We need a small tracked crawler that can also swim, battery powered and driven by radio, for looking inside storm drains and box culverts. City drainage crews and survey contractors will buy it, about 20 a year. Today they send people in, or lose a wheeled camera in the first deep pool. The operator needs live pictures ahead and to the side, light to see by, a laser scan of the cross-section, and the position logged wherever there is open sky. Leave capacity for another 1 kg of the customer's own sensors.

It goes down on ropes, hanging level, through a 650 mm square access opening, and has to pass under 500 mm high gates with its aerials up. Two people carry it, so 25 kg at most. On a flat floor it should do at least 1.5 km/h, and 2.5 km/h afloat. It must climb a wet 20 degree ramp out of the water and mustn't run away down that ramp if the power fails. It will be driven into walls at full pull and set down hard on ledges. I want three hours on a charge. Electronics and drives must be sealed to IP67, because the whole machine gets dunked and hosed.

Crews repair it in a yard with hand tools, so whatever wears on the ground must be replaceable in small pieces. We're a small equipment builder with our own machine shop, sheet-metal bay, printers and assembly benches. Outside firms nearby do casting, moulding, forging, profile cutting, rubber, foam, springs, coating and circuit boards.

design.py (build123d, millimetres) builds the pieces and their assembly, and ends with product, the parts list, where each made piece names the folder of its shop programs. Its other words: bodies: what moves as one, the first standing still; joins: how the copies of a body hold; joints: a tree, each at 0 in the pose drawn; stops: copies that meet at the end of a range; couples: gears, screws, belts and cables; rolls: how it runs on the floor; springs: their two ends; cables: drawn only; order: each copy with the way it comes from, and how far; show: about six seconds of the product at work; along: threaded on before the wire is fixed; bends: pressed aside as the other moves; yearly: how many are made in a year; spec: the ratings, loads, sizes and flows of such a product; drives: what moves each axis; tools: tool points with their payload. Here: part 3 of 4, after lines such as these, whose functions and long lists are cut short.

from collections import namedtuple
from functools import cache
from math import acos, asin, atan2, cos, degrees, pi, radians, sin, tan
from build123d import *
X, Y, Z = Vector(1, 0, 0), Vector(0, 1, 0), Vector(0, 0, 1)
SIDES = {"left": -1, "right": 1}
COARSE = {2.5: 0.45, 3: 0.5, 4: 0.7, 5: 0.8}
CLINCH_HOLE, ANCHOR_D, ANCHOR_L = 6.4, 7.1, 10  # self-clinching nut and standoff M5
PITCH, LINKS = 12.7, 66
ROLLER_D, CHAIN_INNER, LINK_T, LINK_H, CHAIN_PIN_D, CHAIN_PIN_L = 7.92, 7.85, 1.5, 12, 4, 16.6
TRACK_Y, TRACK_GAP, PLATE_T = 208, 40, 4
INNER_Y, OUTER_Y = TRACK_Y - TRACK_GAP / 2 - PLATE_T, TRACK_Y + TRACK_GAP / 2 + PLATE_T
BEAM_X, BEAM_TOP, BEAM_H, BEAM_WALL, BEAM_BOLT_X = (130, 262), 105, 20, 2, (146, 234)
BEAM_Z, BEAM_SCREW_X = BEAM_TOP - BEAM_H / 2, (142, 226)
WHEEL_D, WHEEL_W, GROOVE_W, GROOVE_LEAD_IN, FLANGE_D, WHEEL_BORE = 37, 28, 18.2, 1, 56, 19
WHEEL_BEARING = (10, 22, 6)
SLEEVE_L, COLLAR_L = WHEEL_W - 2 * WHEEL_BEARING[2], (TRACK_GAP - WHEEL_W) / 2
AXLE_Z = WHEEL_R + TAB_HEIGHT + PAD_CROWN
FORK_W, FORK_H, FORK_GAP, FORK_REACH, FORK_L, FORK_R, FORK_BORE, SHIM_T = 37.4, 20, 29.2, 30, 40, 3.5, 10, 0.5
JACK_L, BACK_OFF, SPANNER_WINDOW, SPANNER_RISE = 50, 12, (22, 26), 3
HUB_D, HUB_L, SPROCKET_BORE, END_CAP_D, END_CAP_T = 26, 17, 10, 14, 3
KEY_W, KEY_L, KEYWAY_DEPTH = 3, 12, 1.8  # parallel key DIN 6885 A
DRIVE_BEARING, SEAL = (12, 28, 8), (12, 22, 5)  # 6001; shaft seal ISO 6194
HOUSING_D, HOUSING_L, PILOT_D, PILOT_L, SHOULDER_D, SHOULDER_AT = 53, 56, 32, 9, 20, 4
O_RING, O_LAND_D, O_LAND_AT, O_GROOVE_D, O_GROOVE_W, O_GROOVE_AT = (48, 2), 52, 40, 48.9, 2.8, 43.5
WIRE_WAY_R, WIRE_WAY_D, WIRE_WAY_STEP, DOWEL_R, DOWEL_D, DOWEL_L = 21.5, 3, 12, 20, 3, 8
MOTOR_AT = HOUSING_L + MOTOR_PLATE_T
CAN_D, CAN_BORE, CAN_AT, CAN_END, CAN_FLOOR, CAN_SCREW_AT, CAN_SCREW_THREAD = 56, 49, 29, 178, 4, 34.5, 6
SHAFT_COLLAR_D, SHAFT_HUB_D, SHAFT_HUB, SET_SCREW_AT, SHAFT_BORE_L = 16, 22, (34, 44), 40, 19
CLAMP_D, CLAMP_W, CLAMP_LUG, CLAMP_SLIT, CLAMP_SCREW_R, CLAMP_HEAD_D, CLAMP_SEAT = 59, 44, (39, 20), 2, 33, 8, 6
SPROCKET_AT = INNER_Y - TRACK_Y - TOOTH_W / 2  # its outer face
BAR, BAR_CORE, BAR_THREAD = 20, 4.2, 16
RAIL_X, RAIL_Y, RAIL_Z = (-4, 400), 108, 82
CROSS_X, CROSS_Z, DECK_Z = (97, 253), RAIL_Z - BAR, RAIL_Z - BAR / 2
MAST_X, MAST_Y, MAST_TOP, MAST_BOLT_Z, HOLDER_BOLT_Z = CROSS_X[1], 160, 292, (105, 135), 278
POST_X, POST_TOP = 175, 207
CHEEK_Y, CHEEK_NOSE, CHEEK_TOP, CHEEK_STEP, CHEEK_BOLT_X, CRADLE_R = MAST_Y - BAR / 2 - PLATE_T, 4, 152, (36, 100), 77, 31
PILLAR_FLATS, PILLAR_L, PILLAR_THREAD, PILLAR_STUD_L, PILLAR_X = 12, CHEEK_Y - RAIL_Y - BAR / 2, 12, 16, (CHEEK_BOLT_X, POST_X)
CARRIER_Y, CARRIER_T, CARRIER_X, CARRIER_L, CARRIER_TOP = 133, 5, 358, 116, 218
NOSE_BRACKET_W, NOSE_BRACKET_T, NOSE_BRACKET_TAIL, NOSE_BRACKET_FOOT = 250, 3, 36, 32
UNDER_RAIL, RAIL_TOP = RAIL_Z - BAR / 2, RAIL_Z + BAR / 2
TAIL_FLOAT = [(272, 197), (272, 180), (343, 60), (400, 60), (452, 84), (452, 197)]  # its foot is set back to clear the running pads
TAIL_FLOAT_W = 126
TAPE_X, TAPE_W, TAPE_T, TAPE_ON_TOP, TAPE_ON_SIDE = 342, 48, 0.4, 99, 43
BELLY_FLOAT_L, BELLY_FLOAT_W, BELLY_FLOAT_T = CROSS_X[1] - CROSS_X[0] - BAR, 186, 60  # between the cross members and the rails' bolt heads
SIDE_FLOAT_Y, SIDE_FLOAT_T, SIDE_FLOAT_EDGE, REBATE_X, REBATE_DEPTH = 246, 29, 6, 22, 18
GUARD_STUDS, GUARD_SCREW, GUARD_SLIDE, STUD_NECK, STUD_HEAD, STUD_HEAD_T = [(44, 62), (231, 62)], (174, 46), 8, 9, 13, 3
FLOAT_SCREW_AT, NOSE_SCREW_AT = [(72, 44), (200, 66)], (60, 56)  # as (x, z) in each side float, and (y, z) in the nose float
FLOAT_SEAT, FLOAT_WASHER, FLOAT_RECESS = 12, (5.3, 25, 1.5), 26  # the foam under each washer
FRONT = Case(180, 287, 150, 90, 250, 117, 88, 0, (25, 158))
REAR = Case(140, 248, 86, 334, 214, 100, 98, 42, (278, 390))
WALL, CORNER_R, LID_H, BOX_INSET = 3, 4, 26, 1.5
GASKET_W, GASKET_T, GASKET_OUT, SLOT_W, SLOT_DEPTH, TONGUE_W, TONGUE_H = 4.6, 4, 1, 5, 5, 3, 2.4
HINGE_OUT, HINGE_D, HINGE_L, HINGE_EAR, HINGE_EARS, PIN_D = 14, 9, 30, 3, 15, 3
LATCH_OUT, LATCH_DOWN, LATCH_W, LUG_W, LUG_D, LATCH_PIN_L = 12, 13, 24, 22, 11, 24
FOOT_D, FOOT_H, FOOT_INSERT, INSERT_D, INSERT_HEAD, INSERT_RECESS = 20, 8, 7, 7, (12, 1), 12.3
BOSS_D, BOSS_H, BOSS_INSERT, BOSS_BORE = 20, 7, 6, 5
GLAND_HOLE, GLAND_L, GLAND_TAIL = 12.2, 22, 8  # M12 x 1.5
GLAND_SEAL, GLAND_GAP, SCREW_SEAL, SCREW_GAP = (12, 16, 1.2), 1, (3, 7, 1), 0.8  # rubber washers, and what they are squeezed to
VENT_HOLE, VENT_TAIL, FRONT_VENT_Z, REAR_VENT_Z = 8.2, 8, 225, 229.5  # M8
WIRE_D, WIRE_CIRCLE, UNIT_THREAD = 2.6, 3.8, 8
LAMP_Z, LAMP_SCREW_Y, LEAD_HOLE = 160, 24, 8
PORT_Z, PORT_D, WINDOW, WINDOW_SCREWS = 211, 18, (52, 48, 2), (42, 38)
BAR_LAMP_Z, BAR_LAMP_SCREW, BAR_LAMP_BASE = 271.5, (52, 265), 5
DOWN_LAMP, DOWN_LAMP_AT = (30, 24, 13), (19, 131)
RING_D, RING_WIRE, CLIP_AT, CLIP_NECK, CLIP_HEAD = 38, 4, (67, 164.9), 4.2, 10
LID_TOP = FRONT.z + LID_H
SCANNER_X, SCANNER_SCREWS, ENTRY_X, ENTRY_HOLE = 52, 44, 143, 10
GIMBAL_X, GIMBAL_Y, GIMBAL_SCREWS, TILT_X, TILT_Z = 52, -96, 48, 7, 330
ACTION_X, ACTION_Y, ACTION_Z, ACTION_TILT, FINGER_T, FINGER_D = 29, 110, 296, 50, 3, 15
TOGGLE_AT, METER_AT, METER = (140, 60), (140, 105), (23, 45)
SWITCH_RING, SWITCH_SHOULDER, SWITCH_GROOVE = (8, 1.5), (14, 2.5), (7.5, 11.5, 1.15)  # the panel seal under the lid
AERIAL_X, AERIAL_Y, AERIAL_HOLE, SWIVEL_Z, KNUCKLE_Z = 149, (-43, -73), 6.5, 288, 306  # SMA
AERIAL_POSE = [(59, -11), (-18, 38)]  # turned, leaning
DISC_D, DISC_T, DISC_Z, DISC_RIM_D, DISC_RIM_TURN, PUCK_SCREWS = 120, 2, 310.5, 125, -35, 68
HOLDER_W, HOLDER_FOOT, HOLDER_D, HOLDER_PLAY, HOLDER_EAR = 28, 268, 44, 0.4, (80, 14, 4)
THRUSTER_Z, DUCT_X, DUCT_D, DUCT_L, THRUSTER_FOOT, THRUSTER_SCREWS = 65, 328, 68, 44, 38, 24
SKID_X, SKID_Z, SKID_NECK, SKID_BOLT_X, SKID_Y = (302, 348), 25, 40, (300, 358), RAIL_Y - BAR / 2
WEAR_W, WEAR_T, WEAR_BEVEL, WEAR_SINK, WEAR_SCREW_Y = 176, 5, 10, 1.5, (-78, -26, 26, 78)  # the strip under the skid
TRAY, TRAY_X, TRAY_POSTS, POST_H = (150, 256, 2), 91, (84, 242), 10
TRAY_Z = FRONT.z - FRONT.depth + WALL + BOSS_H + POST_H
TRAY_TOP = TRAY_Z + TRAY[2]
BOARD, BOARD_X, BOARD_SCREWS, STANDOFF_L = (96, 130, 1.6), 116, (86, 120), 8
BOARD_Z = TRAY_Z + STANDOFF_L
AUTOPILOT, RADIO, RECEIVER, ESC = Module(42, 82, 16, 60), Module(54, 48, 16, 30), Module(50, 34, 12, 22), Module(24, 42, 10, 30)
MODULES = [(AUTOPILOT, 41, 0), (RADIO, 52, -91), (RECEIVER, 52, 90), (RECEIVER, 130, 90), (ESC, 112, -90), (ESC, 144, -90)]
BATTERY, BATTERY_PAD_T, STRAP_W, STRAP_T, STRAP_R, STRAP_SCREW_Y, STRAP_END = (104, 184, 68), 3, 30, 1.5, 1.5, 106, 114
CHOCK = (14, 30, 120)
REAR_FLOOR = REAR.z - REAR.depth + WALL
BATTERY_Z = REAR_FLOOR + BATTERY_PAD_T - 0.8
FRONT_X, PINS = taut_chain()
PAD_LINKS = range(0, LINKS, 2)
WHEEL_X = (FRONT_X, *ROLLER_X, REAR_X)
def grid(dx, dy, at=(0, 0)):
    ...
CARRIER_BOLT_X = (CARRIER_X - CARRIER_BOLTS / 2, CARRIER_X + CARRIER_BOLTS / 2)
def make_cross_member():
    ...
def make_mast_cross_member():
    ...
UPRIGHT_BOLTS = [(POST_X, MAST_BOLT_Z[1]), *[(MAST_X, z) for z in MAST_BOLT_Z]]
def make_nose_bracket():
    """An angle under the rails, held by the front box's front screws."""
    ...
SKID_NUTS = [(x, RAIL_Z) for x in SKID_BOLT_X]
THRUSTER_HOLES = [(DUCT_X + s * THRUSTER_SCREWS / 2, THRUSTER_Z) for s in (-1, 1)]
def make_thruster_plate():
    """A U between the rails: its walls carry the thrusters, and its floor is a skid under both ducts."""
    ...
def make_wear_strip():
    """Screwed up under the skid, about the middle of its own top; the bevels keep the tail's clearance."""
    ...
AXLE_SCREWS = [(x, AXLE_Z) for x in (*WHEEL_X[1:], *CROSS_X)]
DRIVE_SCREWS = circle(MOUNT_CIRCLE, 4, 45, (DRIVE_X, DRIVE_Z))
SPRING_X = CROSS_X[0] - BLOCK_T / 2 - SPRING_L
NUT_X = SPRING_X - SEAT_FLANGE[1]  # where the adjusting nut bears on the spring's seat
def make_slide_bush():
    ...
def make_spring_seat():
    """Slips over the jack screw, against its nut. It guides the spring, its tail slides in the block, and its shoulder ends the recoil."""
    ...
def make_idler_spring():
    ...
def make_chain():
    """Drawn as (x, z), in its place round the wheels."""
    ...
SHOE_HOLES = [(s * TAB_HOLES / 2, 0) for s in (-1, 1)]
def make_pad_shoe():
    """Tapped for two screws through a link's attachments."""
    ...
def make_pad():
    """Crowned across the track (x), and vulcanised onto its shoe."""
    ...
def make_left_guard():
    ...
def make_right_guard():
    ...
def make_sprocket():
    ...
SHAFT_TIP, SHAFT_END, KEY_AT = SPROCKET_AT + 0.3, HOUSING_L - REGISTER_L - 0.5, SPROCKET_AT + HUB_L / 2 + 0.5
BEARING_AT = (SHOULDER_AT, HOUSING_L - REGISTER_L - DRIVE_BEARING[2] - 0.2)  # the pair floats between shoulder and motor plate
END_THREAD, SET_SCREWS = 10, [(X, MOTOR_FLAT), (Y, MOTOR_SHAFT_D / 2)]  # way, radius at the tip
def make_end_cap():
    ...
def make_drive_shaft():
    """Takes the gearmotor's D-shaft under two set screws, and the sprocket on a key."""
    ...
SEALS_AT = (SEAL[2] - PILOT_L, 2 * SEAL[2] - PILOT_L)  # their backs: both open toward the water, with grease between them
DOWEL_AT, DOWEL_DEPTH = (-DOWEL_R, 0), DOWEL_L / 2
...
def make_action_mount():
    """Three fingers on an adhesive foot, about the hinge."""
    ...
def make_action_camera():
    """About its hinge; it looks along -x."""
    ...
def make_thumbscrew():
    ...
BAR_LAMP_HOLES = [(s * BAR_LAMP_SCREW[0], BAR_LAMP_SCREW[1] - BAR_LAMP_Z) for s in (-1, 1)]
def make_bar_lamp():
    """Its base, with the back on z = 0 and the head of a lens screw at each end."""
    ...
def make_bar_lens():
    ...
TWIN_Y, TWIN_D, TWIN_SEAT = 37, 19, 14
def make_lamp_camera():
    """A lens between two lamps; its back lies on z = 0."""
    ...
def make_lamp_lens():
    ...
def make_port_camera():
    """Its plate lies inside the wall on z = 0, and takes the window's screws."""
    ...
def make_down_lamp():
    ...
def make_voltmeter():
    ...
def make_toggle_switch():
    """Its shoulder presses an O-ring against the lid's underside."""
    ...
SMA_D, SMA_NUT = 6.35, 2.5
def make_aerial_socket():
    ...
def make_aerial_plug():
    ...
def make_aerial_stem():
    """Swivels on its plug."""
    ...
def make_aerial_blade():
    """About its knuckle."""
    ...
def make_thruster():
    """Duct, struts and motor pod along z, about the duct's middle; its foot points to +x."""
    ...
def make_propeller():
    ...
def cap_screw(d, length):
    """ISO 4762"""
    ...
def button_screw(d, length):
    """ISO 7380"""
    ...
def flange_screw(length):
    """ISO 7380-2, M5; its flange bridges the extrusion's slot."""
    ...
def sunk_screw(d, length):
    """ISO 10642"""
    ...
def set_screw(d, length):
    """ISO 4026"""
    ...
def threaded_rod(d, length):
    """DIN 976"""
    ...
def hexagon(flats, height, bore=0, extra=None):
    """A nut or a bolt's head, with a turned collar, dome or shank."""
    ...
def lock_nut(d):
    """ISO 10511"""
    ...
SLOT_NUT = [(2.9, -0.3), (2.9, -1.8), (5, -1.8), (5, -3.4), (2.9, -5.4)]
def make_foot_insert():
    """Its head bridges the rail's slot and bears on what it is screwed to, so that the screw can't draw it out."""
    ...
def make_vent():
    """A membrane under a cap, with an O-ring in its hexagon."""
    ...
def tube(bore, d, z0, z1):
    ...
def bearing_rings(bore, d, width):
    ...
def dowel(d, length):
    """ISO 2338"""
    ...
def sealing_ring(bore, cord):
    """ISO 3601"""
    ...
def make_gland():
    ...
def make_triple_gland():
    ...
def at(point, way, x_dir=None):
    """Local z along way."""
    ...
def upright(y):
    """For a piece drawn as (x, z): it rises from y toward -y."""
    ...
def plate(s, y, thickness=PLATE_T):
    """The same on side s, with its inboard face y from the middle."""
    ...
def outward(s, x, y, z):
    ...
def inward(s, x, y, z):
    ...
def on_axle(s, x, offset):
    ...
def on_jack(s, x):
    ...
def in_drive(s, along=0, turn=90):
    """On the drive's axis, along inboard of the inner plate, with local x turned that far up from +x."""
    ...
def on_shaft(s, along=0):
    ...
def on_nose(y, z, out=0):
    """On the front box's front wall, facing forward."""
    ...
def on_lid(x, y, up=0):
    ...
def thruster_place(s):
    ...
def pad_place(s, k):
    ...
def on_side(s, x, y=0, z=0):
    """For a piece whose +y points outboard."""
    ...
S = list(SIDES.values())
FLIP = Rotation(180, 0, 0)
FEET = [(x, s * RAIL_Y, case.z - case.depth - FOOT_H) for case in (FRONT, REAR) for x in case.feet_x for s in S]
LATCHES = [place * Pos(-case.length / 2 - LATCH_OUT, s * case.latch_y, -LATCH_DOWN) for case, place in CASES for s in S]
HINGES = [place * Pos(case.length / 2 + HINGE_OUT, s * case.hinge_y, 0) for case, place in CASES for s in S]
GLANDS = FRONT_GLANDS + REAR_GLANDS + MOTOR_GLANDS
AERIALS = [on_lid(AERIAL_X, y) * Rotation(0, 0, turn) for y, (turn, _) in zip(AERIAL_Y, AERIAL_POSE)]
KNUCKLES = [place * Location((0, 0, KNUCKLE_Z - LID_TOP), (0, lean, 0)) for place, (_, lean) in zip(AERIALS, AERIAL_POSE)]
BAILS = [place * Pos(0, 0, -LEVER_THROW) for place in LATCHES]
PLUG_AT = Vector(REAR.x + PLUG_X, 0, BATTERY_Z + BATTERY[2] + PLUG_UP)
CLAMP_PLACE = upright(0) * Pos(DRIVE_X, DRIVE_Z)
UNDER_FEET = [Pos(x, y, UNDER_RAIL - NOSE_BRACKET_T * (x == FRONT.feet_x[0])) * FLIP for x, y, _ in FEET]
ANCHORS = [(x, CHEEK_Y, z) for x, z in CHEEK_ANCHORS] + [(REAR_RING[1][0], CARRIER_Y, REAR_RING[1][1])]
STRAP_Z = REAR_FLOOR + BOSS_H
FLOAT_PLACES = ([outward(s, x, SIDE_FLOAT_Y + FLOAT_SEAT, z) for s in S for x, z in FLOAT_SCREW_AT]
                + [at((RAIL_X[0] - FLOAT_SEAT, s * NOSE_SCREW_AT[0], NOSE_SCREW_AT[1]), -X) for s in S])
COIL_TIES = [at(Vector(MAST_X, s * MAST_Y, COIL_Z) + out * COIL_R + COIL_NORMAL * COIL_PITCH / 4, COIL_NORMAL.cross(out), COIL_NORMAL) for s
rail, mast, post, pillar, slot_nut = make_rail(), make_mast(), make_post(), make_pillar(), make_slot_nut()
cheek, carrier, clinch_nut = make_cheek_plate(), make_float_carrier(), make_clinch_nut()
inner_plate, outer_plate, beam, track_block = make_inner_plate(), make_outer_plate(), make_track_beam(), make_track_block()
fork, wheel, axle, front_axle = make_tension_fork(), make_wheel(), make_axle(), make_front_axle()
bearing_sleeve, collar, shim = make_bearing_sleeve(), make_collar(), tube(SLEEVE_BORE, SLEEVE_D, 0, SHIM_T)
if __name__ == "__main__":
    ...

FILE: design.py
    chain, pad, shoe, tail_float, tape = make_chain(), make_pad(), make_pad_shoe(), make_tail_float(), make_float_tape()
    wheel_inner, wheel_outer = bearing_rings(*WHEEL_BEARING)
    drive_inner, drive_outer = bearing_rings(*DRIVE_BEARING)
    housing, motor_plate, can, shaft, sprocket = make_bearing_housing(), make_motor_plate(), make_motor_can(), make_drive_shaft(), make_sprocket()
    gearmotor, gearmotor_shaft, key, seal, o_ring, boot = make_gearmotor(), make_gearmotor_shaft(), make_key(), make_shaft_seal(), sealing_ring(*O_RING), make_lead_boot()
    holder, disc, disc_rim, puck, tie = make_disc_holder(), make_ground_disc(), make_disc_rim(), make_satellite_antenna(), make_cable_tie()
    thruster, propeller, rubber_post, end_cap = make_thruster(), make_propeller(), make_rubber_post(), make_end_cap()
    latch_lever, latch_bail, cable_gland, triple_gland = make_latch_lever(), make_latch_bail(), make_gland(), make_triple_gland()
    ring_clip, lowering_chain, rear_chain, lamp_lens, down_lamp = make_ring_clip(), make_lowering_chain(), make_rear_chain(), make_lamp_lens(), make_down_lamp()
    aerial_socket, aerial_plug, aerial_stem, aerial_blade = make_aerial_socket(), make_aerial_plug(), make_aerial_stem(), make_aerial_blade()
    receiver, esc, coil_tie, vent, chock = make_module(RECEIVER), make_module(ESC), make_coil_tie(), make_vent(), make_battery_chock()
    cap, button, sunk, flanged = cache(cap_screw), cache(button_screw), cache(sunk_screw), cache(flange_screw)
    lock_m4, lock_m5, vent_nut, gland_nut, aerial_nut = lock_nut(4), lock_nut(5), hexagon(13, 4, 8), hexagon(17, 4, 12), hexagon(8, SMA_NUT, SMA_D)
    nut_m4, float_washer = hexagon(7, 3.2, 4), tube(*FLOAT_WASHER[:2], 0, FLOAT_WASHER[2])
    jack_screw, spring_seat, idler_spring, slide_bush = threaded_rod(5, JACK_L), make_spring_seat(), make_idler_spring(), make_slide_bush()
    dome_nut = hexagon(8, 4, 5, [(5, 4), (7.6, 4), (7.6, 10, 3.7), (0, 10), (0, 6), (5, 6)])
    foot_pad, floor_pad, grub, stud = make_foot_pad(), make_floor_pad(), set_screw(5, 8), set_screw(5, PILLAR_STUD_L)
    gland_seal, screw_seal, anchor = tube(*GLAND_SEAL[:2], 0, GLAND_SEAL[2]), tube(*SCREW_SEAL[:2], 0, SCREW_SEAL[2]), tube(5, ANCHOR_D, 0, ANCHOR_L)
    foot_insert, boss_insert, standoff = make_foot_insert(), tube(4, BOSS_BORE, -BOSS_INSERT, 0), tube(3, STANDOFF_D, 0, STANDOFF_L)
    motor_dowel, hinge_pin, latch_pin = dowel(DOWEL_D, DOWEL_L), dowel(PIN_D, HINGE_L), dowel(PIN_D, LATCH_PIN_L)
    bearing_offsets = (-WHEEL_W / 2, WHEEL_W / 2 - WHEEL_BEARING[2])

    assembly = Compound(children=[
        at((CROSS_X[0], -INNER_Y, CROSS_Z), Y, Z) * make_cross_member(),  # Cross member-1
        at((CROSS_X[1], -INNER_Y, CROSS_Z), Y, Z) * make_mast_cross_member(),  # Mast cross member-1
        *[at((RAIL_X[0], s * RAIL_Y, RAIL_Z), X, Z) * rail for s in S],  # Rail
        *[at((x, s * RAIL_Y, DECK_Z), Z, Y) * slot_nut for x in CROSS_X for s in S],  # Slot nut
        *[Pos(x, s * RAIL_Y, RAIL_TOP) * flanged(30) for x in CROSS_X for s in S],  # Frame bolt
        *[outward(s, x, RAIL_Y + BAR / 2, RAIL_Z) * pillar for s in S for x in PILLAR_X],  # Pillar
        *[inward(s, x, RAIL_Y - BAR / 2, RAIL_Z) * flanged(30) for s in S for x in PILLAR_X],  # Frame bolt
        *[plate(s, CHEEK_Y) * cheek for s in S],  # Cheek plate
        *[Pos(POST_X, s * MAST_Y, DECK_Z) * post for s in S],  # Post
        *[Pos(MAST_X, s * MAST_Y, DECK_Z) * mast for s in S],  # Mast
        *[Pos(MAST_X, s * MAST_Y, CROSS_Z - BAR / 2) * FLIP * flanged(30) for s in S],  # Frame bolt
        *[outward(s, CHEEK_BOLT_X, CHEEK_Y + PLATE_T, RAIL_Z) * button(5, 12) for s in S],  # Cheek screw
        *[outward(s, POST_X, MAST_Y + BAR / 2, RAIL_Z) * flanged(35) for s in S],  # Post bolt
        *[at((x, s * (MAST_Y - BAR / 2), z), -s * Y, Z) * slot_nut for s in S for x, z in UPRIGHT_BOLTS],  # Slot nut
        *[inward(s, x, CHEEK_Y, z) * button(5, 12) for s in S for x, z in UPRIGHT_BOLTS],  # Cheek screw
        Location() * make_nose_bracket(),  # Nose bracket-1

        *[in_drive(s) * housing for s in S],  # Bearing housing
        *[in_drive(s, along) * FLIP * seal for s in S for along in SEALS_AT],  # Shaft seal
        *[in_drive(s, along) * drive_outer for s in S for along in BEARING_AT],  # Drive bearing outer ring
        *[in_drive(s, along) * drive_inner for s in S for along in BEARING_AT],  # Drive bearing inner ring
        *[on_shaft(s) * shaft for s in S],  # Drive shaft
        *[on_shaft(s, SET_SCREW_AT) * at(way * (tip + 8), way) * grub for s in S for way, tip in SET_SCREWS],  # Set screw
        *[in_drive(s, HOUSING_L) * motor_plate for s in S],  # Motor plate
        *[in_drive(s, HOUSING_L - DOWEL_DEPTH) * Pos(*DOWEL_AT) * motor_dowel for s in S],  # Dowel
        *[in_drive(s, MOTOR_AT) * Pos(x, y) * cap(2.5, 10) for s in S for x, y in FLANGE_SCREWS],  # Flange screw
        *[in_drive(s, MOTOR_AT) * gearmotor for s in S],  # Gearmotor
        *[on_shaft(s, MOTOR_AT) * gearmotor_shaft for s in S],  # Gearmotor shaft

        *[in_drive(s, HOUSING_L) * Pos(x, y) * FLIP * sunk(4, 12) for s in S for x, y in MOTOR_SCREWS],  # Motor screw
        *[in_drive(s, O_GROOVE_AT + O_GROOVE_W / 2) * o_ring for s in S],  # O-ring
        *[in_drive(s) * can for s in S],  # Motor can
        *[in_drive(s, CAN_SCREW_AT) * at(way * CAN_D / 2, way) * button(3, 6) for s in S for way in CAN_SCREWS],  # Can screw
        CLAMP_PLACE * make_can_clamp(),  # Can clamp-1
        *[CLAMP_PLACE * at((x, CLAMP_SEAT, z), Y) * cap(4, 16) for x, z in CLAMP_SCREWS],  # Pinch screw
        *[in_drive(s) * boot for s in S],  # Lead boot
        *[on_shaft(s, KEY_AT) * Pos(SPROCKET_BORE / 2 - KEYWAY_DEPTH, 0, 0) * key for s in S],  # Key
        *[on_shaft(s, SPROCKET_AT) * sprocket for s in S],  # Sprocket
        *[on_shaft(s, SPROCKET_AT) * FLIP * end_cap for s in S],  # End cap
        *[on_shaft(s, SPROCKET_AT - END_CAP_T) * FLIP * cap(4, 12) for s in S],  # End screw

        *[plate(s, INNER_Y) * inner_plate for s in S],  # Inner plate
        *[plate(s, OUTER_Y - PLATE_T) * outer_plate for s in S],  # Outer plate
        *[outward(s, x, INNER_Y + PLATE_T, z) * button(4, 12) for s in S for x, z in DRIVE_SCREWS],  # Plate screw
        *[upright(s * TRACK_Y) * Pos(x, AXLE_Z) * track_block for s in S for x in CROSS_X],  # Track block
        *[Pos(BEAM_X[0], s * TRACK_Y, BEAM_Z) * beam for s in S],  # Track beam
        *[Pos(x, s * TRACK_Y, BEAM_TOP) * button(4, 6) for s in S for x in BEAM_SCREW_X],  # Short screw
        *[Pos(x, s * TRACK_Y, BEAM_TOP - BEAM_WALL) * FLIP * nut_m4 for s in S for x in BEAM_SCREW_X],  # Beam nut
        *[on_axle(s, x, 0) * wheel for s in S for x in WHEEL_X],  # Wheel
        *[on_axle(s, x, y) * wheel_outer for s in S for x in WHEEL_X for y in bearing_offsets],  # Wheel bearing outer ring
        *[on_axle(s, x, y) * wheel_inner for s in S for x in WHEEL_X for y in bearing_offsets],  # Wheel bearing inner ring
        *[on_axle(s, x, -SLEEVE_L / 2) * bearing_sleeve for s in S for x in WHEEL_X],  # Bearing sleeve
        *[on_axle(s, x, 0) * axle for s in S for x in WHEEL_X[1:]],  # Axle
        *[on_axle(s, x, y) * collar for s in S for x in WHEEL_X[1:] for y in (-TRACK_GAP / 2, WHEEL_W / 2)],  # Collar
        *[on_axle(s, FRONT_X, 0) * fork for s in S],  # Tension fork
        *[on_axle(s, FRONT_X, 0) * front_axle for s in S],  # Front axle
        *[on_axle(s, FRONT_X, y) * shim for s in S for y in (-WHEEL_W / 2 - SHIM_T, WHEEL_W / 2)],  # Shim
        *[face(s, FRONT_X, TRACK_Y + k * FORK_W / 2, AXLE_Z) * slide_bush for s in S for face, k in ((inward, -1), (outward, 1))],  # Slide bush
        *[on_jack(s, FRONT_X + FORK_REACH + JACK_L) * jack_screw for s in S],  # Jack screw
        *[on_jack(s, NUT_X) * FLIP * lock_m5 for s in S],  # Lock nut
        *[on_jack(s, NUT_X) * spring_seat for s in S],  # Spring seat
        *[on_jack(s, SPRING_X) * idler_spring for s in S],  # Idler spring
        *[face(s, x, y, z) * button(5, 12) for s in S for face, y in ((inward, INNER_Y), (outward, OUTER_Y)) for x, z in AXLE_SCREWS],  # Axle screw
        *[outward(s, x, OUTER_Y, CROSS_Z) * cap(5, 60) for s in S for x in CROSS_X],  # Long bolt
        *[outward(s, x, OUTER_Y, BEAM_Z) * cap(5, 55) for s in S for x in BEAM_BOLT_X],  # Beam bolt
        *[inward(s, x, INNER_Y, BEAM_Z) * lock_m5 for s in S for x in BEAM_BOLT_X],  # Lock nut
        *[upright(s * TRACK_Y) * chain for s in S],  # Chain
        *[pad_place(s, k) * pad for s in S for k in PAD_LINKS],  # Pad
        *[pad_place(s, k) * shoe for s in S for k in PAD_LINKS],  # Pad shoe
        *[pad_place(s, k) * Pos(x, y, -LINK_T) * FLIP * button(3, 5) for s in S for k in PAD_LINKS for x, y in SHOE_HOLES],  # Pad screw
        upright(-OUTER_Y) * make_left_guard(),  # Left guard-1
        upright(OUTER_Y) * make_right_guard(),  # Right guard-1
        *[outward(s, GUARD_SCREW[0], OUTER_Y, GUARD_SCREW[1]) * foot_insert for s in S],  # Foot insert
        *[inward(s, x, SIDE_FLOAT_Y, z) * foot_insert for s in S for x, z in FLOAT_SCREW_AT],  # Foot insert
        *[inward(s, GUARD_SCREW[0], OUTER_Y - PLATE_T, GUARD_SCREW[1]) * button(5, 12) for s in S],  # Guard screw

        upright(-SIDE_FLOAT_Y) * make_left_side_float(),  # Left side float-1
        upright(SIDE_FLOAT_Y) * make_right_side_float(),  # Right side float-1
        Location() * make_nose_float(),  # Nose float-1
        *[place * float_washer for place in FLOAT_PLACES],  # Float washer
        *[place * Pos(0, 0, FLOAT_WASHER[2]) * button(5, 20) for place in FLOAT_PLACES],  # Float screw
        Location() * make_middle_float(),  # Middle float-1
        Pos(sum(CROSS_X) / 2, 0, FRONT.z - FRONT.depth - BELLY_FLOAT_T / 2) * make_belly_float(),  # Belly float-1
        *[plate(s, CARRIER_Y + CARRIER_T, TAIL_FLOAT_W) * tail_float for s in S],  # Tail float
        *[on_side(s, TAPE_X, CARRIER_Y + CARRIER_T + TAIL_FLOAT_W, TAIL_FLOAT[0][1]) * tape for s in S],  # Float tape
        *[on_side(s, CARRIER_X) * carrier for s in S],  # Float carrier
        *[Pos(x, s * RAIL_Y, UNDER_RAIL) * FLIP * flanged(25) for s in S for x in CARRIER_BOLT_X],  # Carrier bolt
        Location() * make_thruster_plate(),  # Thruster plate-1
        Pos(sum(SKID_X) / 2, 0, SKID_Z) * make_wear_strip(),  # Wear strip-1
        *[Pos(sum(SKID_X) / 2, y, SKID_Z - WEAR_T + WEAR_SINK) * FLIP * sunk(4, 8) for y in WEAR_SCREW_Y],  # Strip screw
        *[inward(s, x, SKID_Y - PLATE_T, z) * clinch_nut for s in S for x, z in SKID_NUTS],  # Clinch nut
        *[at((RAIL_X[0] + NOSE_BRACKET_T, s * NOSE_SCREW_AT[0], NOSE_SCREW_AT[1]), X) * clinch_nut for s in S],  # Clinch nut
        *[outward(s, x, RAIL_Y + BAR / 2, z) * flanged(30) for s in S for x, z in SKID_NUTS],  # Frame bolt
        *[thruster_place(s) * thruster for s in S],  # Thruster
        *[thruster_place(s) * propeller for s in S],  # Propeller
        *[outward(s, x, SKID_Y, z) * cap(4, 10) for s in S for x, z in THRUSTER_HOLES],  # Thruster screw

        FRONT_PLACE * make_front_box(),  # Front box-1
        FRONT_PLACE * make_front_lid(),  # Front lid-1
        FRONT_PLACE * Pos(0, 0, SLOT_DEPTH - GASKET_T) * make_front_gasket(),  # Front gasket-1
        REAR_PLACE * make_rear_box(),  # Rear box-1
        REAR_PLACE * make_rear_lid(),  # Rear lid-1
        REAR_PLACE * Pos(0, 0, SLOT_DEPTH - GASKET_T) * make_rear_gasket(),  # Rear gasket-1
        *[Pos(foot) * foot_pad for foot in FEET],  # Foot pad
        *[Pos(foot) * foot_insert for foot in FEET],  # Foot insert
        *[place * flanged(30) for place in UNDER_FEET[:2] + UNDER_FEET[4:]],  # Frame bolt
        *[place * flanged(25) for place in UNDER_FEET[2:4]],  # Carrier bolt
        *[Pos(x, y, RAIL_TOP) * pillar for x, y, _ in FEET[4:]],  # Pillar
        *[Pos(x, y, z + FOOT_INSERT - PILLAR_STUD_L) * FLIP * stud for x, y, z in FEET[4:]],  # Pillar stud
        *[place * at((0, -HINGE_L / 2, 0), Y) * hinge_pin for place in HINGES],  # Hinge pin
        *[place * latch_lever for place in LATCHES],  # Latch lever
        *[place * latch_bail for place in BAILS],  # Latch bail
        *[place * at((0, -LATCH_PIN_L / 2, 0), Y) * latch_pin for place in LATCHES],  # Latch pin
        *[at(point + way * GLAND_GAP, way) * cable_gland for point, way in FRONT_GLANDS + REAR_GLANDS],  # Gland
        *[at(point + way * GLAND_GAP, way, Y) * triple_gland for point, way in MOTOR_GLANDS],  # Triple gland
        *[at(point, way) * gland_seal for point, way in GLANDS],  # Gland seal
        *[at(point - way * WALL, -way) * gland_nut for point, way in GLANDS],  # Gland nut
        *[at(point, way, way.cross(Z)) * vent for point, way in VENTS],  # Vent
        *[at(point - way * WALL, -way, way.cross(Z)) * vent_nut for point, way in VENTS],  # Vent nut

        on_nose(0, LAMP_Z) * make_lamp_camera(),  # Lamp camera-1
        *[on_nose(s * (TWIN_Y - 2), LAMP_Z, TWIN_SEAT) * lamp_lens for s in S],  # Lamp lens
        *[on_nose(y, z, -WALL) * FLIP * button(3, 10) for y, z in LAMP_SCREWS],  # Small screw
        on_nose(0, PORT_Z) * make_window(),  # Window-1
        on_nose(0, PORT_Z, -WALL) * make_port_camera(),  # Port camera-1
        *[on_nose(y, z, WINDOW[2]) * screw_seal for y, z in PORT_SCREWS],  # Screw seal
        *[on_nose(y, z, WINDOW[2] + SCREW_GAP) * button(3, 10) for y, z in PORT_SCREWS],  # Small screw
        *[Pos(DOWN_LAMP_AT[0], s * DOWN_LAMP_AT[1], FRONT.z - FRONT.depth) * down_lamp for s in S],  # Down lamp
        *[outward(s, CLIP_AT[0], SIDE_WALL, CLIP_AT[1]) * ring_clip for s in S],  # Ring clip
        *[upright(s * (CHEEK_Y + CHAIN_OUT)) * lowering_chain for s in S],  # Lowering chain
        *[upright(s * (CARRIER_Y + CHAIN_OUT)) * rear_chain for s in S],  # Rear chain
        *[outward(s, x, y, z) * anchor for s in S for x, y, z in ANCHORS],  # Anchor standoff
        *[outward(s, x, y + ANCHOR_L + RING_WIRE, z) * button(5, 12) for s in S for x, y, z in ANCHORS],  # Anchor bolt

        *[Pos(x, y, TRAY_Z - POST_H - BOSS_H) * floor_pad for x, y in TRAY_POST_AT],  # Floor pad
        *[Pos(x, y, TRAY_Z - POST_H) * boss_insert for x, y in TRAY_POST_AT],  # Boss insert
        *[Pos(x, y, TRAY_Z - POST_H) * rubber_post for x, y in TRAY_POST_AT],  # Rubber post
        Pos(TRAY_X, 0, TRAY_Z) * make_tray(),  # Tray-1
        *[Pos(x, y, TRAY_TOP) * button(4, 6) for x, y in TRAY_POST_AT],  # Short screw
        *[Pos(x, y, TRAY_Z) * standoff for x, y in BOARD_POSTS],  # Standoff
        Pos(BOARD_X, 0, BOARD_Z) * make_power_board(),  # Power board-1
        *[Pos(x, y, BOARD_Z + BOARD[2]) * button(3, 6) for x, y in BOARD_POSTS],  # Tray screw
        Pos(*MODULES[0][1:], TRAY_TOP) * make_module(AUTOPILOT),  # Autopilot-1
        Pos(*MODULES[1][1:], TRAY_TOP) * make_module(RADIO),  # Radio-1
        *[Pos(x, y, TRAY_TOP) * receiver for module, x, y in MODULES if module == RECEIVER],  # Satellite receiver
        *[Pos(x, y, TRAY_TOP) * esc for module, x, y in MODULES if module == ESC],  # Thruster controller
        *[Pos(x, y, TRAY_Z) * FLIP * button(3, 6) for x, y in MODULE_SCREWS],  # Tray screw

        Pos(REAR.x, 0, REAR_FLOOR) * make_battery_pad(),  # Battery pad-1
        *[at((REAR.x + s * (REAR.length / 2 - BOX_INSET - WALL - CHOCK[0] / 2), 0, REAR_FLOOR + CHOCK[1] / 2), Y, X) * chock for s in S],  # Battery chock
        Pos(REAR.x, 0, BATTERY_Z) * make_battery(),  # Battery-1
        Pos(PLUG_AT) * make_battery_plug(),  # Battery plug-1
        *[Pos(REAR.x, s * STRAP_SCREW_Y, REAR_FLOOR) * floor_pad for s in S],  # Floor pad
        *[Pos(REAR.x, s * STRAP_SCREW_Y, STRAP_Z) * boss_insert for s in S],  # Boss insert
        Location((REAR.x, 0, STRAP_Z), (0, 0, 90)) * make_battery_strap(),  # Battery strap-1
        *[Pos(REAR.x, s * STRAP_SCREW_Y, STRAP_Z + STRAP_T) * button(4, 6) for s in S],  # Short screw

        on_lid(SCANNER_X, 0) * make_scanner(),  # Scanner-1
        on_lid(ENTRY_X, 0) * make_cable_entry(),  # Cable entry-1
        on_lid(GIMBAL_X, GIMBAL_Y) * make_gimbal_base(),  # Gimbal base-1
        Pos(TILT_X, GIMBAL_Y, TILT_Z) * make_gimbal_head(),  # Gimbal head-1
        *[on_lid(x, y, -WALL) * FLIP * button(3, 10) for x, y in LID_SCREWS],  # Small screw
        on_nose(0, BAR_LAMP_Z, BOX_INSET) * make_bar_lamp(),  # Bar lamp-1
        on_nose(0, BAR_LAMP_Z, BOX_INSET + BAR_LAMP_BASE) * make_bar_lens(),  # Bar lens-1
        *[on_nose(s * BAR_LAMP_SCREW[0], BAR_LAMP_SCREW[1], BOX_INSET - WALL) * FLIP * button(3, 10) for s in S],  # Small screw
        on_lid(FRONT.x - FRONT.length / 2, FRONT.width / 2) * make_camera_saddle(),  # Camera saddle-1
        Pos(ACTION_X, ACTION_Y, ACTION_Z) * make_action_mount(),  # Action mount-1
        Location((ACTION_X, ACTION_Y, ACTION_Z), (0, ACTION_TILT, 0)) * make_action_camera(),  # Action camera-1
        at((ACTION_X, ACTION_Y + MOUNT_W / 2, ACTION_Z), Y) * make_thumbscrew(),  # Thumbscrew-1
        at((ACTION_X, ACTION_Y - MOUNT_W / 2, ACTION_Z), -Y) * dome_nut,  # Dome nut-1
        on_lid(*TOGGLE_AT) * make_toggle_switch(),  # Toggle switch-1
        on_lid(*TOGGLE_AT, -WALL - SWITCH_GROOVE[2] / 2) * sealing_ring(*SWITCH_RING),  # Switch seal-1
        on_lid(*TOGGLE_AT) * hexagon(8, 2, 6),  # Switch nut-1
        on_lid(*METER_AT) * make_voltmeter(),  # Voltmeter-1
        *[place * aerial_socket for place in AERIALS],  # Aerial socket
        *[place * aerial_nut for place in AERIALS],  # Aerial nut
        *[place * Pos(0, 0, SMA_NUT) * aerial_plug for place in AERIALS],  # Aerial plug
        *[place * Pos(0, 0, SWIVEL_Z - LID_TOP) * aerial_stem for place in AERIALS],  # Aerial stem
        *[place * aerial_blade for place in KNUCKLES],  # Aerial blade

        *[Pos(MAST_X, s * MAST_Y, DISC_Z) * holder for s in S],  # Disc holder
        *[outward(s, MAST_X, MAST_Y + HOLDER_W / 2, HOLDER_BOLT_Z) * button(5, 35) for s in S],  # Button bolt
        *[inward(s, MAST_X, MAST_Y - HOLDER_W / 2, HOLDER_BOLT_Z) * lock_m5 for s in S],  # Lock nut
        *[Pos(MAST_X, s * MAST_Y, HOLDER_BOLT_Z + 5.5) * tie for s in S],  # Cable tie
        *[place * coil_tie for place in COIL_TIES],  # Coil tie
        *[Pos(MAST_X, s * MAST_Y, DISC_Z) * disc for s in S],  # Ground disc
        *[Location((MAST_X, s * MAST_Y, DISC_Z), (0, 0, DISC_RIM_TURN)) * disc_rim for s in S],  # Disc rim
        *[Pos(MAST_X, s * MAST_Y, DISC_Z + DISC_T) * puck for s in S],  # Satellite antenna
        *[Pos(MAST_X + k * PUCK_SCREWS / 2, s * MAST_Y, DISC_Z + DISC_T + 6) * button(4, 20) for s in S for k in (-1, 1)],  # Antenna screw
        *[Pos(MAST_X + k * PUCK_SCREWS / 2, s * MAST_Y, DISC_Z - HOLDER_EAR[2]) * FLIP * lock_m4 for s in S for k in (-1, 1)],  # Antenna nut
    ])


# ---------------------------------------------------------------- the product

BLACK, BLACK_PLASTIC, FOAM_SKIN, BOX_GREY, STEEL = "#15171b paint", "#1c1e22 plastic", "#16181d paint", "#d9d7db plastic", "stainless steel"
ANODISED = "#15171b anodised"
EXTRUSION, SHEET, BILLET, STAINLESS = "aluminium 6063-T6", "aluminium 5052-H32", "aluminium 6061-T6", "stainless steel 316"
MADE = {
    "Rail": (EXTRUSION, BLACK), "Cross member": (EXTRUSION, BLACK), "Mast cross member": (EXTRUSION, BLACK), "Mast": (EXTRUSION, BLACK), "Post": (EXTRUSION, BLACK),
    "Track beam": (EXTRUSION, BLACK), "Pillar": (BILLET, ANODISED),
    "Cheek plate": (SHEET, BLACK), "Nose bracket": (SHEET, BLACK), "Float carrier": (SHEET, BLACK), "Thruster plate": (SHEET, BLACK),
    "Inner plate": (SHEET, BLACK), "Outer plate": (SHEET, BLACK), "Track block": (BILLET, ANODISED), "Tension fork": (BILLET, ANODISED),
    "Wheel": ("acetal (POM)", "#6fa3bd plastic"), "Axle": (STAINLESS, STEEL), "Front axle": (STAINLESS, STEEL), "Bearing sleeve": (STAINLESS, STEEL), "Collar": (STAINLESS, STEEL),
    "Spring seat": (STAINLESS, STEEL), "End cap": (STAINLESS, STEEL), "Wear strip": ("acetal (POM)", BLACK_PLASTIC),
    "Pad": ("rubber EPDM", "#2b2f36 rubber"), "Pad shoe": (STAINLESS, STEEL), "Left guard": ("PA12", "#7fb4cf paint"), "Right guard": ("PA12", "#7fb4cf paint"),
    "Sprocket": (STAINLESS, "blackened steel"), "Drive shaft": (STAINLESS, STEEL), "Bearing housing": (BILLET, ANODISED), "Motor plate": (BILLET, "aluminium"), "Motor can": (BILLET, ANODISED),
    "Nose float": ("foam", FOAM_SKIN), "Tail float": ("foam", FOAM_SKIN), "Middle float": ("foam", FOAM_SKIN), "Left side float": ("foam", FOAM_SKIN), "Right side float": ("foam", FOAM_SKIN),
    "Window": ("acrylic", "clear"), "Battery chock": ("foam", "black foam"),
    "Camera saddle": ("PA12", BLACK_PLASTIC), "Ring clip": ("PA12", "#d9d7db plastic"), "Disc holder": ("PA12", BLACK_PLASTIC), "Ground disc": (SHEET, "aluminium"),
    "Tray": (SHEET, "aluminium"), "Battery strap": (SHEET, "aluminium"), "Battery pad": ("foam", "black foam"), "Power board": ("FR4", "green plastic"),
    "Idler spring": ("stainless steel 304", STEEL), "Can clamp": (BILLET, ANODISED), "Foot pad": ("ABS", BOX_GREY), "Floor pad": ("ABS", BOX_GREY), "Belly float": ("foam", FOAM_SKIN),
}
STANDARD = {
    "Long bolt": "ISO4762 M5x60", "Beam bolt": "ISO4762 M5x55", "End screw": "ISO4762 M4x12", "Thruster screw": "ISO4762 M4x10", "Pinch screw": "ISO4762 M4x16", "Flange screw": "ISO4762 M2.5x10",
    "Button bolt": "ISO7380 M5x35", "Axle screw": "ISO7380 M5x12", "Cheek screw": "ISO7380 M5x12", "Anchor bolt": "ISO7380 M5x12", "Guard screw": "ISO7380 M5x12",
    "Plate screw": "ISO7380 M4x12", "Antenna screw": "ISO7380 M4x20", "Short screw": "ISO7380 M4x6",
    "Small screw": "ISO7380 M3x10", "Tray screw": "ISO7380 M3x6", "Can screw": "ISO7380 M3x6", "Pad screw": "ISO7380 M3x5",
    "Strip screw": "ISO10642 M4x8", "Float screw": "ISO7380 M5x20",
    "Motor screw": "ISO10642 M4x12", "Set screw": "ISO4026 M5x8", "Pillar stud": f"ISO4026 M5x{PILLAR_STUD_L}", "Jack screw": f"ROD M5x{JACK_L}",
    "Lock nut": "ISO10511 M5", "Antenna nut": "ISO10511 M4", "Beam nut": "ISO4032 M4", "Vent nut": "ISO4035 M8", "Dome nut": "DIN1587 M5",
    "Clinch nut": "CLINCH M5", "Anchor standoff": f"STANDOFF M5x{ANCHOR_L}", "Standoff": f"STANDOFF M3x{STANDOFF_L}",
    "Dowel": f"ISO2338 {DOWEL_D}x{DOWEL_L}", "Boss insert": f"INSERT M4x{BOSS_INSERT}", "O-ring": "ORING 48x2", "Switch seal": "ORING 8x1.5",
    "Wheel bearing inner ring": "BEARING 6900", "Wheel bearing outer ring": "BEARING 6900", "Drive bearing inner ring": "BEARING 6001", "Drive bearing outer ring": "BEARING 6001",
}


def thread(d, start, way, length, male=False, pitch=None):
    return {"male": male, "d": d, "pitch": pitch or COARSE[d], "from": list(Vector(start)), "to": list(Vector(start) + way * length)}


def bought(name, material, finish, grams, threads=(), **more):
    return {"bought": name, "material": material, "finish": finish, "grams": grams, **({"threads": list(threads)} if threads else {}), **more}


def module(name, size, finish, grams):
    return bought(name, "aluminium", finish, grams, [thread(3, (0, s * size.screws / 2, 0), Z, 6) for s in S])


def flange_bolt(length, grams):
    return bought(f"flanged button screw ISO 7380-2, M5 x {length}", STAINLESS, STEEL, grams, [thread(5, (0, 0, 0), -Z, length, True)])


def enclosure(name, case, tub, cap, seal):
    """A stock box comes with its hinge pins and latches; its maker drills it to drawing."""
    whole = f"the hinged IP67 enclosure, size {case.length} by {case.width}"
    return {f"{name} box": bought(f"tub of {whole}", "ABS", BOX_GREY, tub), f"{name} lid": bought(f"lid of {whole}", "ABS", BOX_GREY, cap),
            f"{name} gasket": bought(f"foam gasket of {whole}", "foam", "grey foam", seal)}


GEARMOTOR = "DC gear motor 42 mm, 24 V 50 W, 19:1, with Hall encoder"
THRUSTER = "ducted underwater thruster, brushless 24 V 150 W, 20 N"
GIMBAL = "sealed camera 1920 x 1280 on a one-axis gimbal servo motor, 12 V 4 W"
ACTION = "waterproof action camera with its own battery, on a finger mount"
AERIAL = "swivelling hinged blade antenna 2.4 GHz, SMA"
LAMP_CAMERA = "IP68 camera with two LED lamps, 12 V 6 W"
BAR_LAMP = "LED bar lamp IP68, 24 V 5 W"
SMA = "IP67 SMA bulkhead socket with O-ring and nut"
LATCH = "stainless over-centre draw latch with spring wire clip"
BOUGHT = {
    **enclosure("Front", FRONT, 730, 255, 3), **enclosure("Rear", REAR, 425, 190, 2.5),
    "Frame bolt": flange_bolt(30, 5.3), "Post bolt": flange_bolt(35, 5.9), "Carrier bolt": flange_bolt(25, 4.7),
    "Slot nut": bought("sliding nut M5 for a 6 mm slot, with spring ball", STAINLESS, STEEL, 3, [thread(5, (0, 0, SLOT_NUT[0][1]), -Z, SLOT_NUT[0][1] - SLOT_NUT[-1][1])]),
    "Foot insert": bought(f"headed heat-set insert M5, {FOOT_INSERT} long", "brass", "brass", 1.8, [thread(5, (0, 0, 0), Z, FOOT_INSERT)]),
    "Chain": bought(f"blackened stainless roller chain ISO 08A, {LINKS} links riveted endless, with straight side plates, K-1 attachments on the outer links", "stainless steel 304", "blackened steel", 745),
    "Gearmotor": bought(GEARMOTOR, "steel", "zinc steel", 560, [thread(4, (x, y, 0), Z, 8) for x, y in MOTOR_SCREWS]),
    "Gearmotor shaft": bought(GEARMOTOR, "steel", "steel", 20),
    "Key": bought("parallel key DIN 6885 A 3 x 3 x 12", STAINLESS, STEEL, 0.8),
    "Shaft seal": bought("double-lip shaft seal 12 x 22 x 5, NBR", "rubber NBR", "black rubber", 2),
    "Shim": bought("shim ring 10 x 13 x 0.5", STAINLESS, STEEL, 0.2),
    "Float washer": bought("penny washer M5, 25 x 1.5", STAINLESS, STEEL, 5.5),
    "Slide bush": bought("flanged polymer plain bearing ISO 3547, 8 x 10 x 5", "acetal (POM)", "grey plastic", 0.3),
    "Hinge pin": bought(f"centre-grooved pin ISO 8742, {PIN_D} x {HINGE_L}", STAINLESS, STEEL, 1.7),
    "Latch pin": bought(f"centre-grooved pin ISO 8742, {PIN_D} x {LATCH_PIN_L}", STAINLESS, STEEL, 1.3),
    "Lead boot": bought("two-part polyurethane potting resin", "resin", "#8797a8 plastic", 4.5),
    "Thruster": bought(THRUSTER, "PC", BLACK_PLASTIC, 170, [thread(4, (THRUSTER_FOOT, 0, s * THRUSTER_SCREWS / 2), -X, 6.8) for s in S]),
    "Propeller": bought(THRUSTER, "PC", BLACK_PLASTIC, 20),
    "Latch lever": bought(LATCH, "stainless steel 304", STEEL, 7),
    "Latch bail": bought(LATCH, "stainless spring steel 301", STEEL, 3, flexible=True),
    "Gland": {"bought": "GLAND M12", "finish": BLACK_PLASTIC},
    "Triple gland": bought("IP68 cable gland M12 x 1.5 with an insert for three wires", "PA6", BLACK_PLASTIC, 4, [thread(12, (0, 0, 0), -Z, GLAND_TAIL, True, 1.5)]),
    "Gland nut": bought("nylon locknut M12 x 1.5", "PA6", BLACK_PLASTIC, 1, [thread(12, (0, 0, 0), Z, 4, pitch=1.5)]),
    "Gland seal": bought("sealing washer for an M12 gland", "rubber EPDM", "black rubber", 0.1),

    "Screw seal": bought("sealing washer for an M3 screw", "rubber EPDM", "black rubber", 0.04),
    "Vent": bought("IP68 membrane breather M8 with O-ring", "PA6", "#d9d7db plastic", 1.3, [thread(8, (0, 0, 0), -Z, VENT_TAIL, True, 1.25)]),
    "Float tape": bought(f"waterproof cloth tape, {TAPE_W} wide", "PVC", "#2c2e33 plastic", 2, flexible=True),
    "Lamp camera": bought(LAMP_CAMERA, "aluminium", BLACK, 110, [thread(3, (s * LAMP_SCREW_Y, 0, 0), Z, UNIT_THREAD) for s in S]),
    "Lamp lens": bought(LAMP_CAMERA, "PC", "white plastic", 1),
    "Port camera": bought("board camera 1080p, 12 V 2 W", "ABS", BLACK_PLASTIC, 30, [thread(3, (x, y, 0), -Z, 5) for x, y in grid(*WINDOW_SCREWS)]),
    "Down lamp": bought("potted LED lamp IP68, 24 V 2 W", "PC", "#e4e8c0 plastic", 14),
    "Bar lamp": bought(BAR_LAMP, "PC", BLACK_PLASTIC, 40, [thread(3, (x, y, 0), Z, BAR_LAMP_BASE) for x, y in BAR_LAMP_HOLES]),
    "Bar lens": bought(BAR_LAMP, "PC", "#f4fff4 plastic", 20),
    "Lowering chain": bought("welded stainless link chain 4 x 16 with welded rings, load-rated at 15 kg", "stainless steel 304", STEEL, 61),
    "Rear chain": bought("welded stainless link chain 4 x 16, two links with a welded ring, load-rated at 15 kg", "stainless steel 304", STEEL, 20.5),
    "Rubber post": bought("rubber bobbin mount 11 x 10, M4 stud and thread", "rubber NR", "black rubber", 4, [thread(4, (0, 0, 0), -Z, 5, True), thread(4, (0, 0, POST_H), -Z, 5)]),
    "Autopilot": module("autopilot with inertial sensor, 5 V 2.5 W", AUTOPILOT, BLACK, 75),
    "Radio": module("2.4 GHz control and video link, 12 V 6 W", RADIO, "dark grey paint", 75),
    "Satellite receiver": module("GNSS receiver, 5 V 0.5 W", RECEIVER, "#27496d paint", 30),
    "Thruster controller": module("reversing brushless motor controller, 24 V 20 A", ESC, "#a3241c paint", 30),
    "Battery": bought("lithium-ion battery pack 24 V 15 Ah with protection board, thermistor, 30 A fuse and XT60 socket", "ABS", "#2458a6 plastic", 2300),
    "Battery plug": bought("XT60 plug, 30 A", "PA6", "#e0c020 plastic", 4),
    "Scanner": bought("IP65 laser scanner, 5 V 2 W", "PC", BLACK_PLASTIC, 190, [thread(3, (x, y, 0), Z, UNIT_THREAD) for x, y in SCANNER_HOLES]),
    "Cable entry": bought("sealing cable grommet for a 10 mm hole", "rubber EPDM", "#5b6675 rubber", 2),
    "Gimbal base": bought(GIMBAL, "PC", BLACK_PLASTIC, 90, [thread(3, (x, y, 0), Z, UNIT_THREAD) for x, y in GIMBAL_HOLES]),
    "Gimbal head": bought(GIMBAL, "PC", BLACK_PLASTIC, 85),
    "Action mount": bought(ACTION, "PC", BLACK_PLASTIC, 8),
    "Action camera": bought(ACTION, "PC", "#2a2e35 plastic", 155),
    "Thumbscrew": bought("action camera thumbscrew M5", "stainless steel 304", BLACK_PLASTIC, 8, [thread(5, (0, 0, 0), -Z, 20, True)]),
    "Toggle switch": bought("sealed toggle switch 30 V 3 A, M6 x 0.75 bush, grooved for a panel O-ring", "brass", "nickel", 7, [thread(6, (0, 0, -WALL), Z, WALL + 5, True, 0.75)]),
    "Switch nut": bought("panel nut M6 x 0.75", "brass", "nickel", 0.5, [thread(6, (0, 0, 0), Z, 2, pitch=0.75)]),
    "Voltmeter": bought("sealed panel voltmeter 8 to 30 V, 0.2 W", "ABS", BLACK_PLASTIC, 18),
    "Aerial socket": bought(SMA, "brass", "gold", 4, [thread(SMA_D, (0, 0, -WALL), Z, WALL + 8, True, 0.706)]),
    "Aerial nut": bought("SMA nut 1/4-36", "brass", "gold", 0.5, [thread(SMA_D, (0, 0, 0), Z, SMA_NUT, pitch=0.706)]),
    "Aerial stem": bought(AERIAL, "ABS", BLACK_PLASTIC, 2),
    "Aerial plug": bought(AERIAL, "brass", BLACK_PLASTIC, 4, [thread(SMA_D, (0, 0, 0), Z, 7, pitch=0.706)]),
    "Aerial blade": bought(AERIAL, "ABS", BLACK_PLASTIC, 14),
    "Satellite antenna": bought("active GNSS patch antenna 60 x 82, 3.3 V", "ASA", "#24272d plastic", 120),
    "Disc rim": bought("rubber edge trim for 2 mm sheet", "rubber EPDM", "#34373d rubber", 12),
    "Cable tie": bought("cable tie 3.6 mm", "PA6", "white plastic", 0.6, flexible=True),
    "Coil tie": bought("cable tie 3.6 mm, cut short", "PA6", "white plastic", 0.2, flexible=True),
}
PIECES = {name: {"folder": name.lower().replace(" ", "_"), "material": material, "finish": finish} for name, (material, finish) in MADE.items()}
PIECES |= {name: {"bought": size, **({} if size.startswith(("INSERT", "ORING")) else {"material": STAINLESS, "finish": STEEL})} for name, size in STANDARD.items()} | BOUGHT
PIECES |= {name: PIECES[name] | {"material": "stainless steel 420"} for name, size in STANDARD.items() if size.startswith("BEARING")}
PIECES["Tension fork"]["threads"] = [thread(5, (FORK_REACH, 0, 0), X, FORK_L - FORK_REACH)]


def run(name, count, first=1):
    return [f"{name}-{k}" for k in range(first, first + count)]


def lots(name, **counts):
    """The copies of a piece, dealt out in the order of the assembly."""
    names = iter(run(name, sum(counts.values())))
    return {use: [next(names) for _ in range(count)] for use, count in counts.items()}


def half(names, s):
    return names[:len(names) // 2] if s < 0 else names[len(names) // 2:]


def of(name, s, count=1):
    return half(run(name, 2 * count), s)


def one(name, s):
    return of(name, s)[0]


def pairs(names, others, how):
    return [[a, b, how] for a, b in zip(names, others if isinstance(others, list) else [others] * len(names))]


def put(names, way=None, travel=30, **more):
    return {"put": [names] if isinstance(names, str) else names, **({"from": list(way), "travel": travel} if way is not None else {}), **more}


def group(name, *steps):
    return {"group": name, "steps": list(steps)}


def gland_steps(sets):
    return [step for copy, seal, nut, (_, way) in sets for step in (group(f"sealed {copy}", put(copy), put(seal, -way, 12)), put(f"@sealed {copy}", way, 15), put(nut, -way, 6))]


def pad_steps(pad, screws, place):
    way = place.z_axis.direction
    return [put(f"@{pad}", way, 12), *[put(copy, path=[list(way * -6), list(place.x_axis.direction * 40 * side)]) for copy, side in zip(screws, S)]]


def unlatched(names):
    return {f"{name} bail": BAIL_OPEN for name in names} | dict.fromkeys(names, LATCH_FREE)


def hinge(name, on, point, axis, **more):
    return {"name": name, "type": "hinge", "on": on, "moves": name, "at": list(Vector(point)), "axis": list(axis), **more}


LOCK_NUTS = lots("Lock nut", jack=2, beam=4, holder=2)
PILLARS = lots("Pillar", side=4, rear=4)
SLOT_NUTS = lots("Slot nut", cross=4, upright=6)
FRAME_BOLTS = lots("Frame bolt", rail=4, pillar=4, mast=2, skid=4, nose=2, rear=4)
SHORT_BOLTS = lots("Carrier bolt", carrier=4, box=2)
CHEEK_SCREWS = lots("Cheek screw", pillar=2, upright=6)
FOOT_INSERTS = lots("Foot insert", guard=2, float=4, front=4, rear=4)
FOOT_PADS, FLOOR_PADS = lots("Foot pad", front=4, rear=4), lots("Floor pad", front=4, rear=2)
SMALL_SCREWS = lots("Small screw", lamp=2, window=4, lid=len(LID_SCREWS), bar=2)
SHORT_SCREWS = lots("Short screw", beam=4, tray=4, strap=2)
FLOAT_WASHERS, FLOAT_SCREWS = lots("Float washer", side=4, nose=2), lots("Float screw", side=4, nose=2)
TRAY_SCREWS = lots("Tray screw", board=4, modules=len(MODULE_SCREWS))
BOSS_INSERTS = lots("Boss insert", tray=4, strap=2)
GLAND_SETS = list(zip(run("Gland", len(FRONT_GLANDS + REAR_GLANDS)) + run("Triple gland", 2), run("Gland seal", len(GLANDS)), run("Gland nut", len(GLANDS)), GLANDS))
LID_GLANDS = [found for found in GLAND_SETS if found[-1] in REAR_GLANDS]
MODULE_NAMES = ["Autopilot-1", "Radio-1", *run("Satellite receiver", 2), *run("Thruster controller", 2)]
WHEEL_NAMES = ("front idler", "front roller", "rear roller", "rear idler")
LATCH_NAMES = ("front left latch", "front right latch", "rear right latch", "rear left latch")
LIDS = ["Front lid-1"] * 2 + ["Rear lid-1"] * 2
BOXES = ["Front box-1"] * 2 + ["Rear box-1"] * 2
LATCH_FREE, LATCH_OPEN, BAIL_OPEN = 100, 143, 130
AERIAL_FOLD, AERIAL_CLEAR = 90, (0, 70)  # the second is swivelled first, to miss the disc and the gimbal
UPRIGHT = {f"aerial {k}": -lean for k, (_, lean) in enumerate(AERIAL_POSE, 1)}
FRONT_LID_OPEN, REAR_LID_OPEN = 63, 47  # until they meet the discs

BODIES = {
    "frame": [],
    "front lid": ["Front lid-1", "Front gasket-1", "Scanner-1", "Cable entry-1", "Gimbal base-1", "Bar lamp-1", "Bar lens-1", "Camera saddle-1", "Action mount-1", "Thumbscrew-1", "Dome nut-1",
                  "Toggle switch-1", "Switch seal-1", "Switch nut-1", "Voltmeter-1", *SMALL_SCREWS["lid"], *SMALL_SCREWS["bar"],
                  *[copy for name in ("Aerial socket", "Aerial nut", "Aerial plug") for copy in run(name, 2)]],
    "rear lid": ["Rear lid-1", "Rear gasket-1", "Vent-2", "Vent nut-2", *[copy for found in LID_GLANDS for copy in found[:-1]]],
    "camera tilt": ["Gimbal head-1"],
    "action camera": ["Action camera-1"],
    **{name: [copy] for name, copy in zip(LATCH_NAMES, run("Latch lever", 4))},
    **{f"{name} bail": [copy] for name, copy in zip(LATCH_NAMES, run("Latch bail", 4))},
    **{f"aerial {k} swivel": [f"Aerial stem-{k}"] for k in (1, 2)},
    **{f"aerial {k}": [f"Aerial blade-{k}"] for k in (1, 2)},
}
JOINTS = [
    *[hinge(name, "frame", place.position, place.y_axis.direction, range=[0, LATCH_OPEN], after={f"{name} bail": BAIL_OPEN}) for name, place in zip(LATCH_NAMES, LATCHES)],
    *[hinge(f"{name} bail", name, place.position, -place.y_axis.direction, range=[0, BAIL_OPEN], holds_by=[bail, lid])
      for name, place, bail, lid in zip(LATCH_NAMES, BAILS, run("Latch bail", 4), LIDS)],
    hinge("front lid", "frame", HINGES[0].position, Y, range=[0, FRONT_LID_OPEN], holds_by="hand", after=unlatched(LATCH_NAMES[:2])),
    hinge("rear lid", "frame", HINGES[2].position, -Y, range=[0, REAR_LID_OPEN], holds_by="hand", after=unlatched(LATCH_NAMES[2:])),
    hinge("camera tilt", "front lid", (TILT_X, GIMBAL_Y, TILT_Z), Y, range=[-35, 90]),  # downward, until its lip nears the yoke
    *[hinge(f"aerial {k} swivel", "front lid", place.position, Z, holds_by=[f"Aerial stem-{k}", f"Aerial plug-{k}"], after=UPRIGHT) for k, place in enumerate(AERIALS, 1)],
    *[hinge(f"aerial {k}", f"aerial {k} swivel", place.position, place.y_axis.direction, range=[-lean - AERIAL_FOLD, AERIAL_FOLD - lean], holds_by=[f"Aerial blade-{k}", f"Aerial stem-{k}"],
            after={f"aerial {k} swivel": turn, f"aerial {3 - k}": UPRIGHT[f"aerial {3 - k}"]})
      for k, place, (_, lean), turn in zip((1, 2), KNUCKLES, AERIAL_POSE, AERIAL_CLEAR)],
    hinge("action camera", "front lid", (ACTION_X, ACTION_Y, ACTION_Z), Y, range=[-130, 15], holds_by=["Action camera-1", "Action mount-1"]),
]
COUPLES, SPRINGS = [], []
STOPS = [{"joint": name, "at": 0, "between": [lever, box]} for name, lever, box in zip(LATCH_NAMES, run("Latch lever", 4), BOXES)]
DRIVES = [{"joint": "camera tilt", "by": ["Gimbal base-1", "Gimbal head-1"], "rated": 0.1, "peak": 0.2, "speed": 60}]
JOINS = [
    *pairs(run("Foot insert", 14), ["Left guard-1", "Right guard-1", *["Left guard-1"] * 2, *["Right guard-1"] * 2, *run("Foot pad", 8)], "press"), *pairs(run("Boss insert", 6), run("Floor pad", 6), "press"),
    *pairs(FOOT_PADS["front"] + FLOOR_PADS["front"], "Front box-1", "glue"), *pairs(FOOT_PADS["rear"] + FLOOR_PADS["rear"], "Rear box-1", "glue"),  # solvent cement
    *pairs(run("Motor can", 2), "Can clamp-1", "clamp"),
    *pairs(run("Hinge pin", 4) + run("Latch pin", 4), BOXES * 2, "press"),
    *pairs(run("Standoff", 4), "Tray-1", "press"), *pairs(run("Clinch nut", 4), "Thruster plate-1", "press"), *pairs(run("Clinch nut", 2, 5), "Nose bracket-1", "press"),
    *pairs(run("Battery chock", 2), "Rear box-1", "glue"),
    ["Battery plug-1", "Battery-1", "press"],  # its shroud and two sprung contacts grip, and a hand pulls it
    *pairs(run("Down lamp", 2) + run("Ring clip", 2) + ["Middle float-1"], ["Front box-1"] * 4 + ["Rear box-1"], "glue"),
    *pairs(["Front gasket-1", "Camera saddle-1", "Voltmeter-1", "Cable entry-1"], "Front lid-1", "glue"),
    *pairs(run("Tail float", 2), run("Float carrier", 2), "glue"), *pairs(run("Float tape", 2), run("Tail float", 2), "glue"),
    *pairs(["Cross member-1", "Mast cross member-1"], "Belly float-1", "glue"),
    *pairs(run("Disc rim", 2), run("Ground disc", 2), "glue"),
    *pairs(run("Cable tie", 2), run("Disc holder", 2), "tie"),
    *pairs(["Lamp camera-1", "Window-1", "Port camera-1"], "Front box-1", "glue"), *pairs(["Bar lamp-1", "Scanner-1", "Gimbal base-1"], "Front lid-1", "glue"),  # screwed down on marine sealant
    ["Bar lens-1", "Bar lamp-1", "glue"], ["Rear gasket-1", "Rear lid-1", "glue"], ["Action mount-1", "Camera saddle-1", "glue"], ["Battery pad-1", "Rear box-1", "glue"],
]
ORDER = [
    *[group(f"{side} rail", put(one("Rail", s)), put(half(PILLARS["side"], s), s * Y), put(half(FRAME_BOLTS["pillar"], s), -s * Y, 40)) for side, s in SIDES.items()],
    put(["Cross member-1", "Mast cross member-1"]), *[put(SLOT_NUTS["cross"][k::2], s * Y, 90) for k, s in enumerate(S)],
    put("@left rail", Z), put("@right rail", Z), put(FRAME_BOLTS["rail"], Z, 40),
    group("thrusters", put("Thruster plate-1"), put("Wear strip-1", -Z, 10), put(run("Strip screw", 4), -Z, 15),
          *[step for s in S for step in (put(of("Clinch nut", s, 2), -s * Y, 10), put([one("Thruster", s), one("Propeller", s)], path=[[0, -3 * s, 0], [120, 0, 0]]), put(of("Thruster screw", s, 2), s * Y, 20))]),
    put("@thrusters", -Z, 80), *[put(half(FRAME_BOLTS["skid"], s), s * Y, 40) for s in S],
]
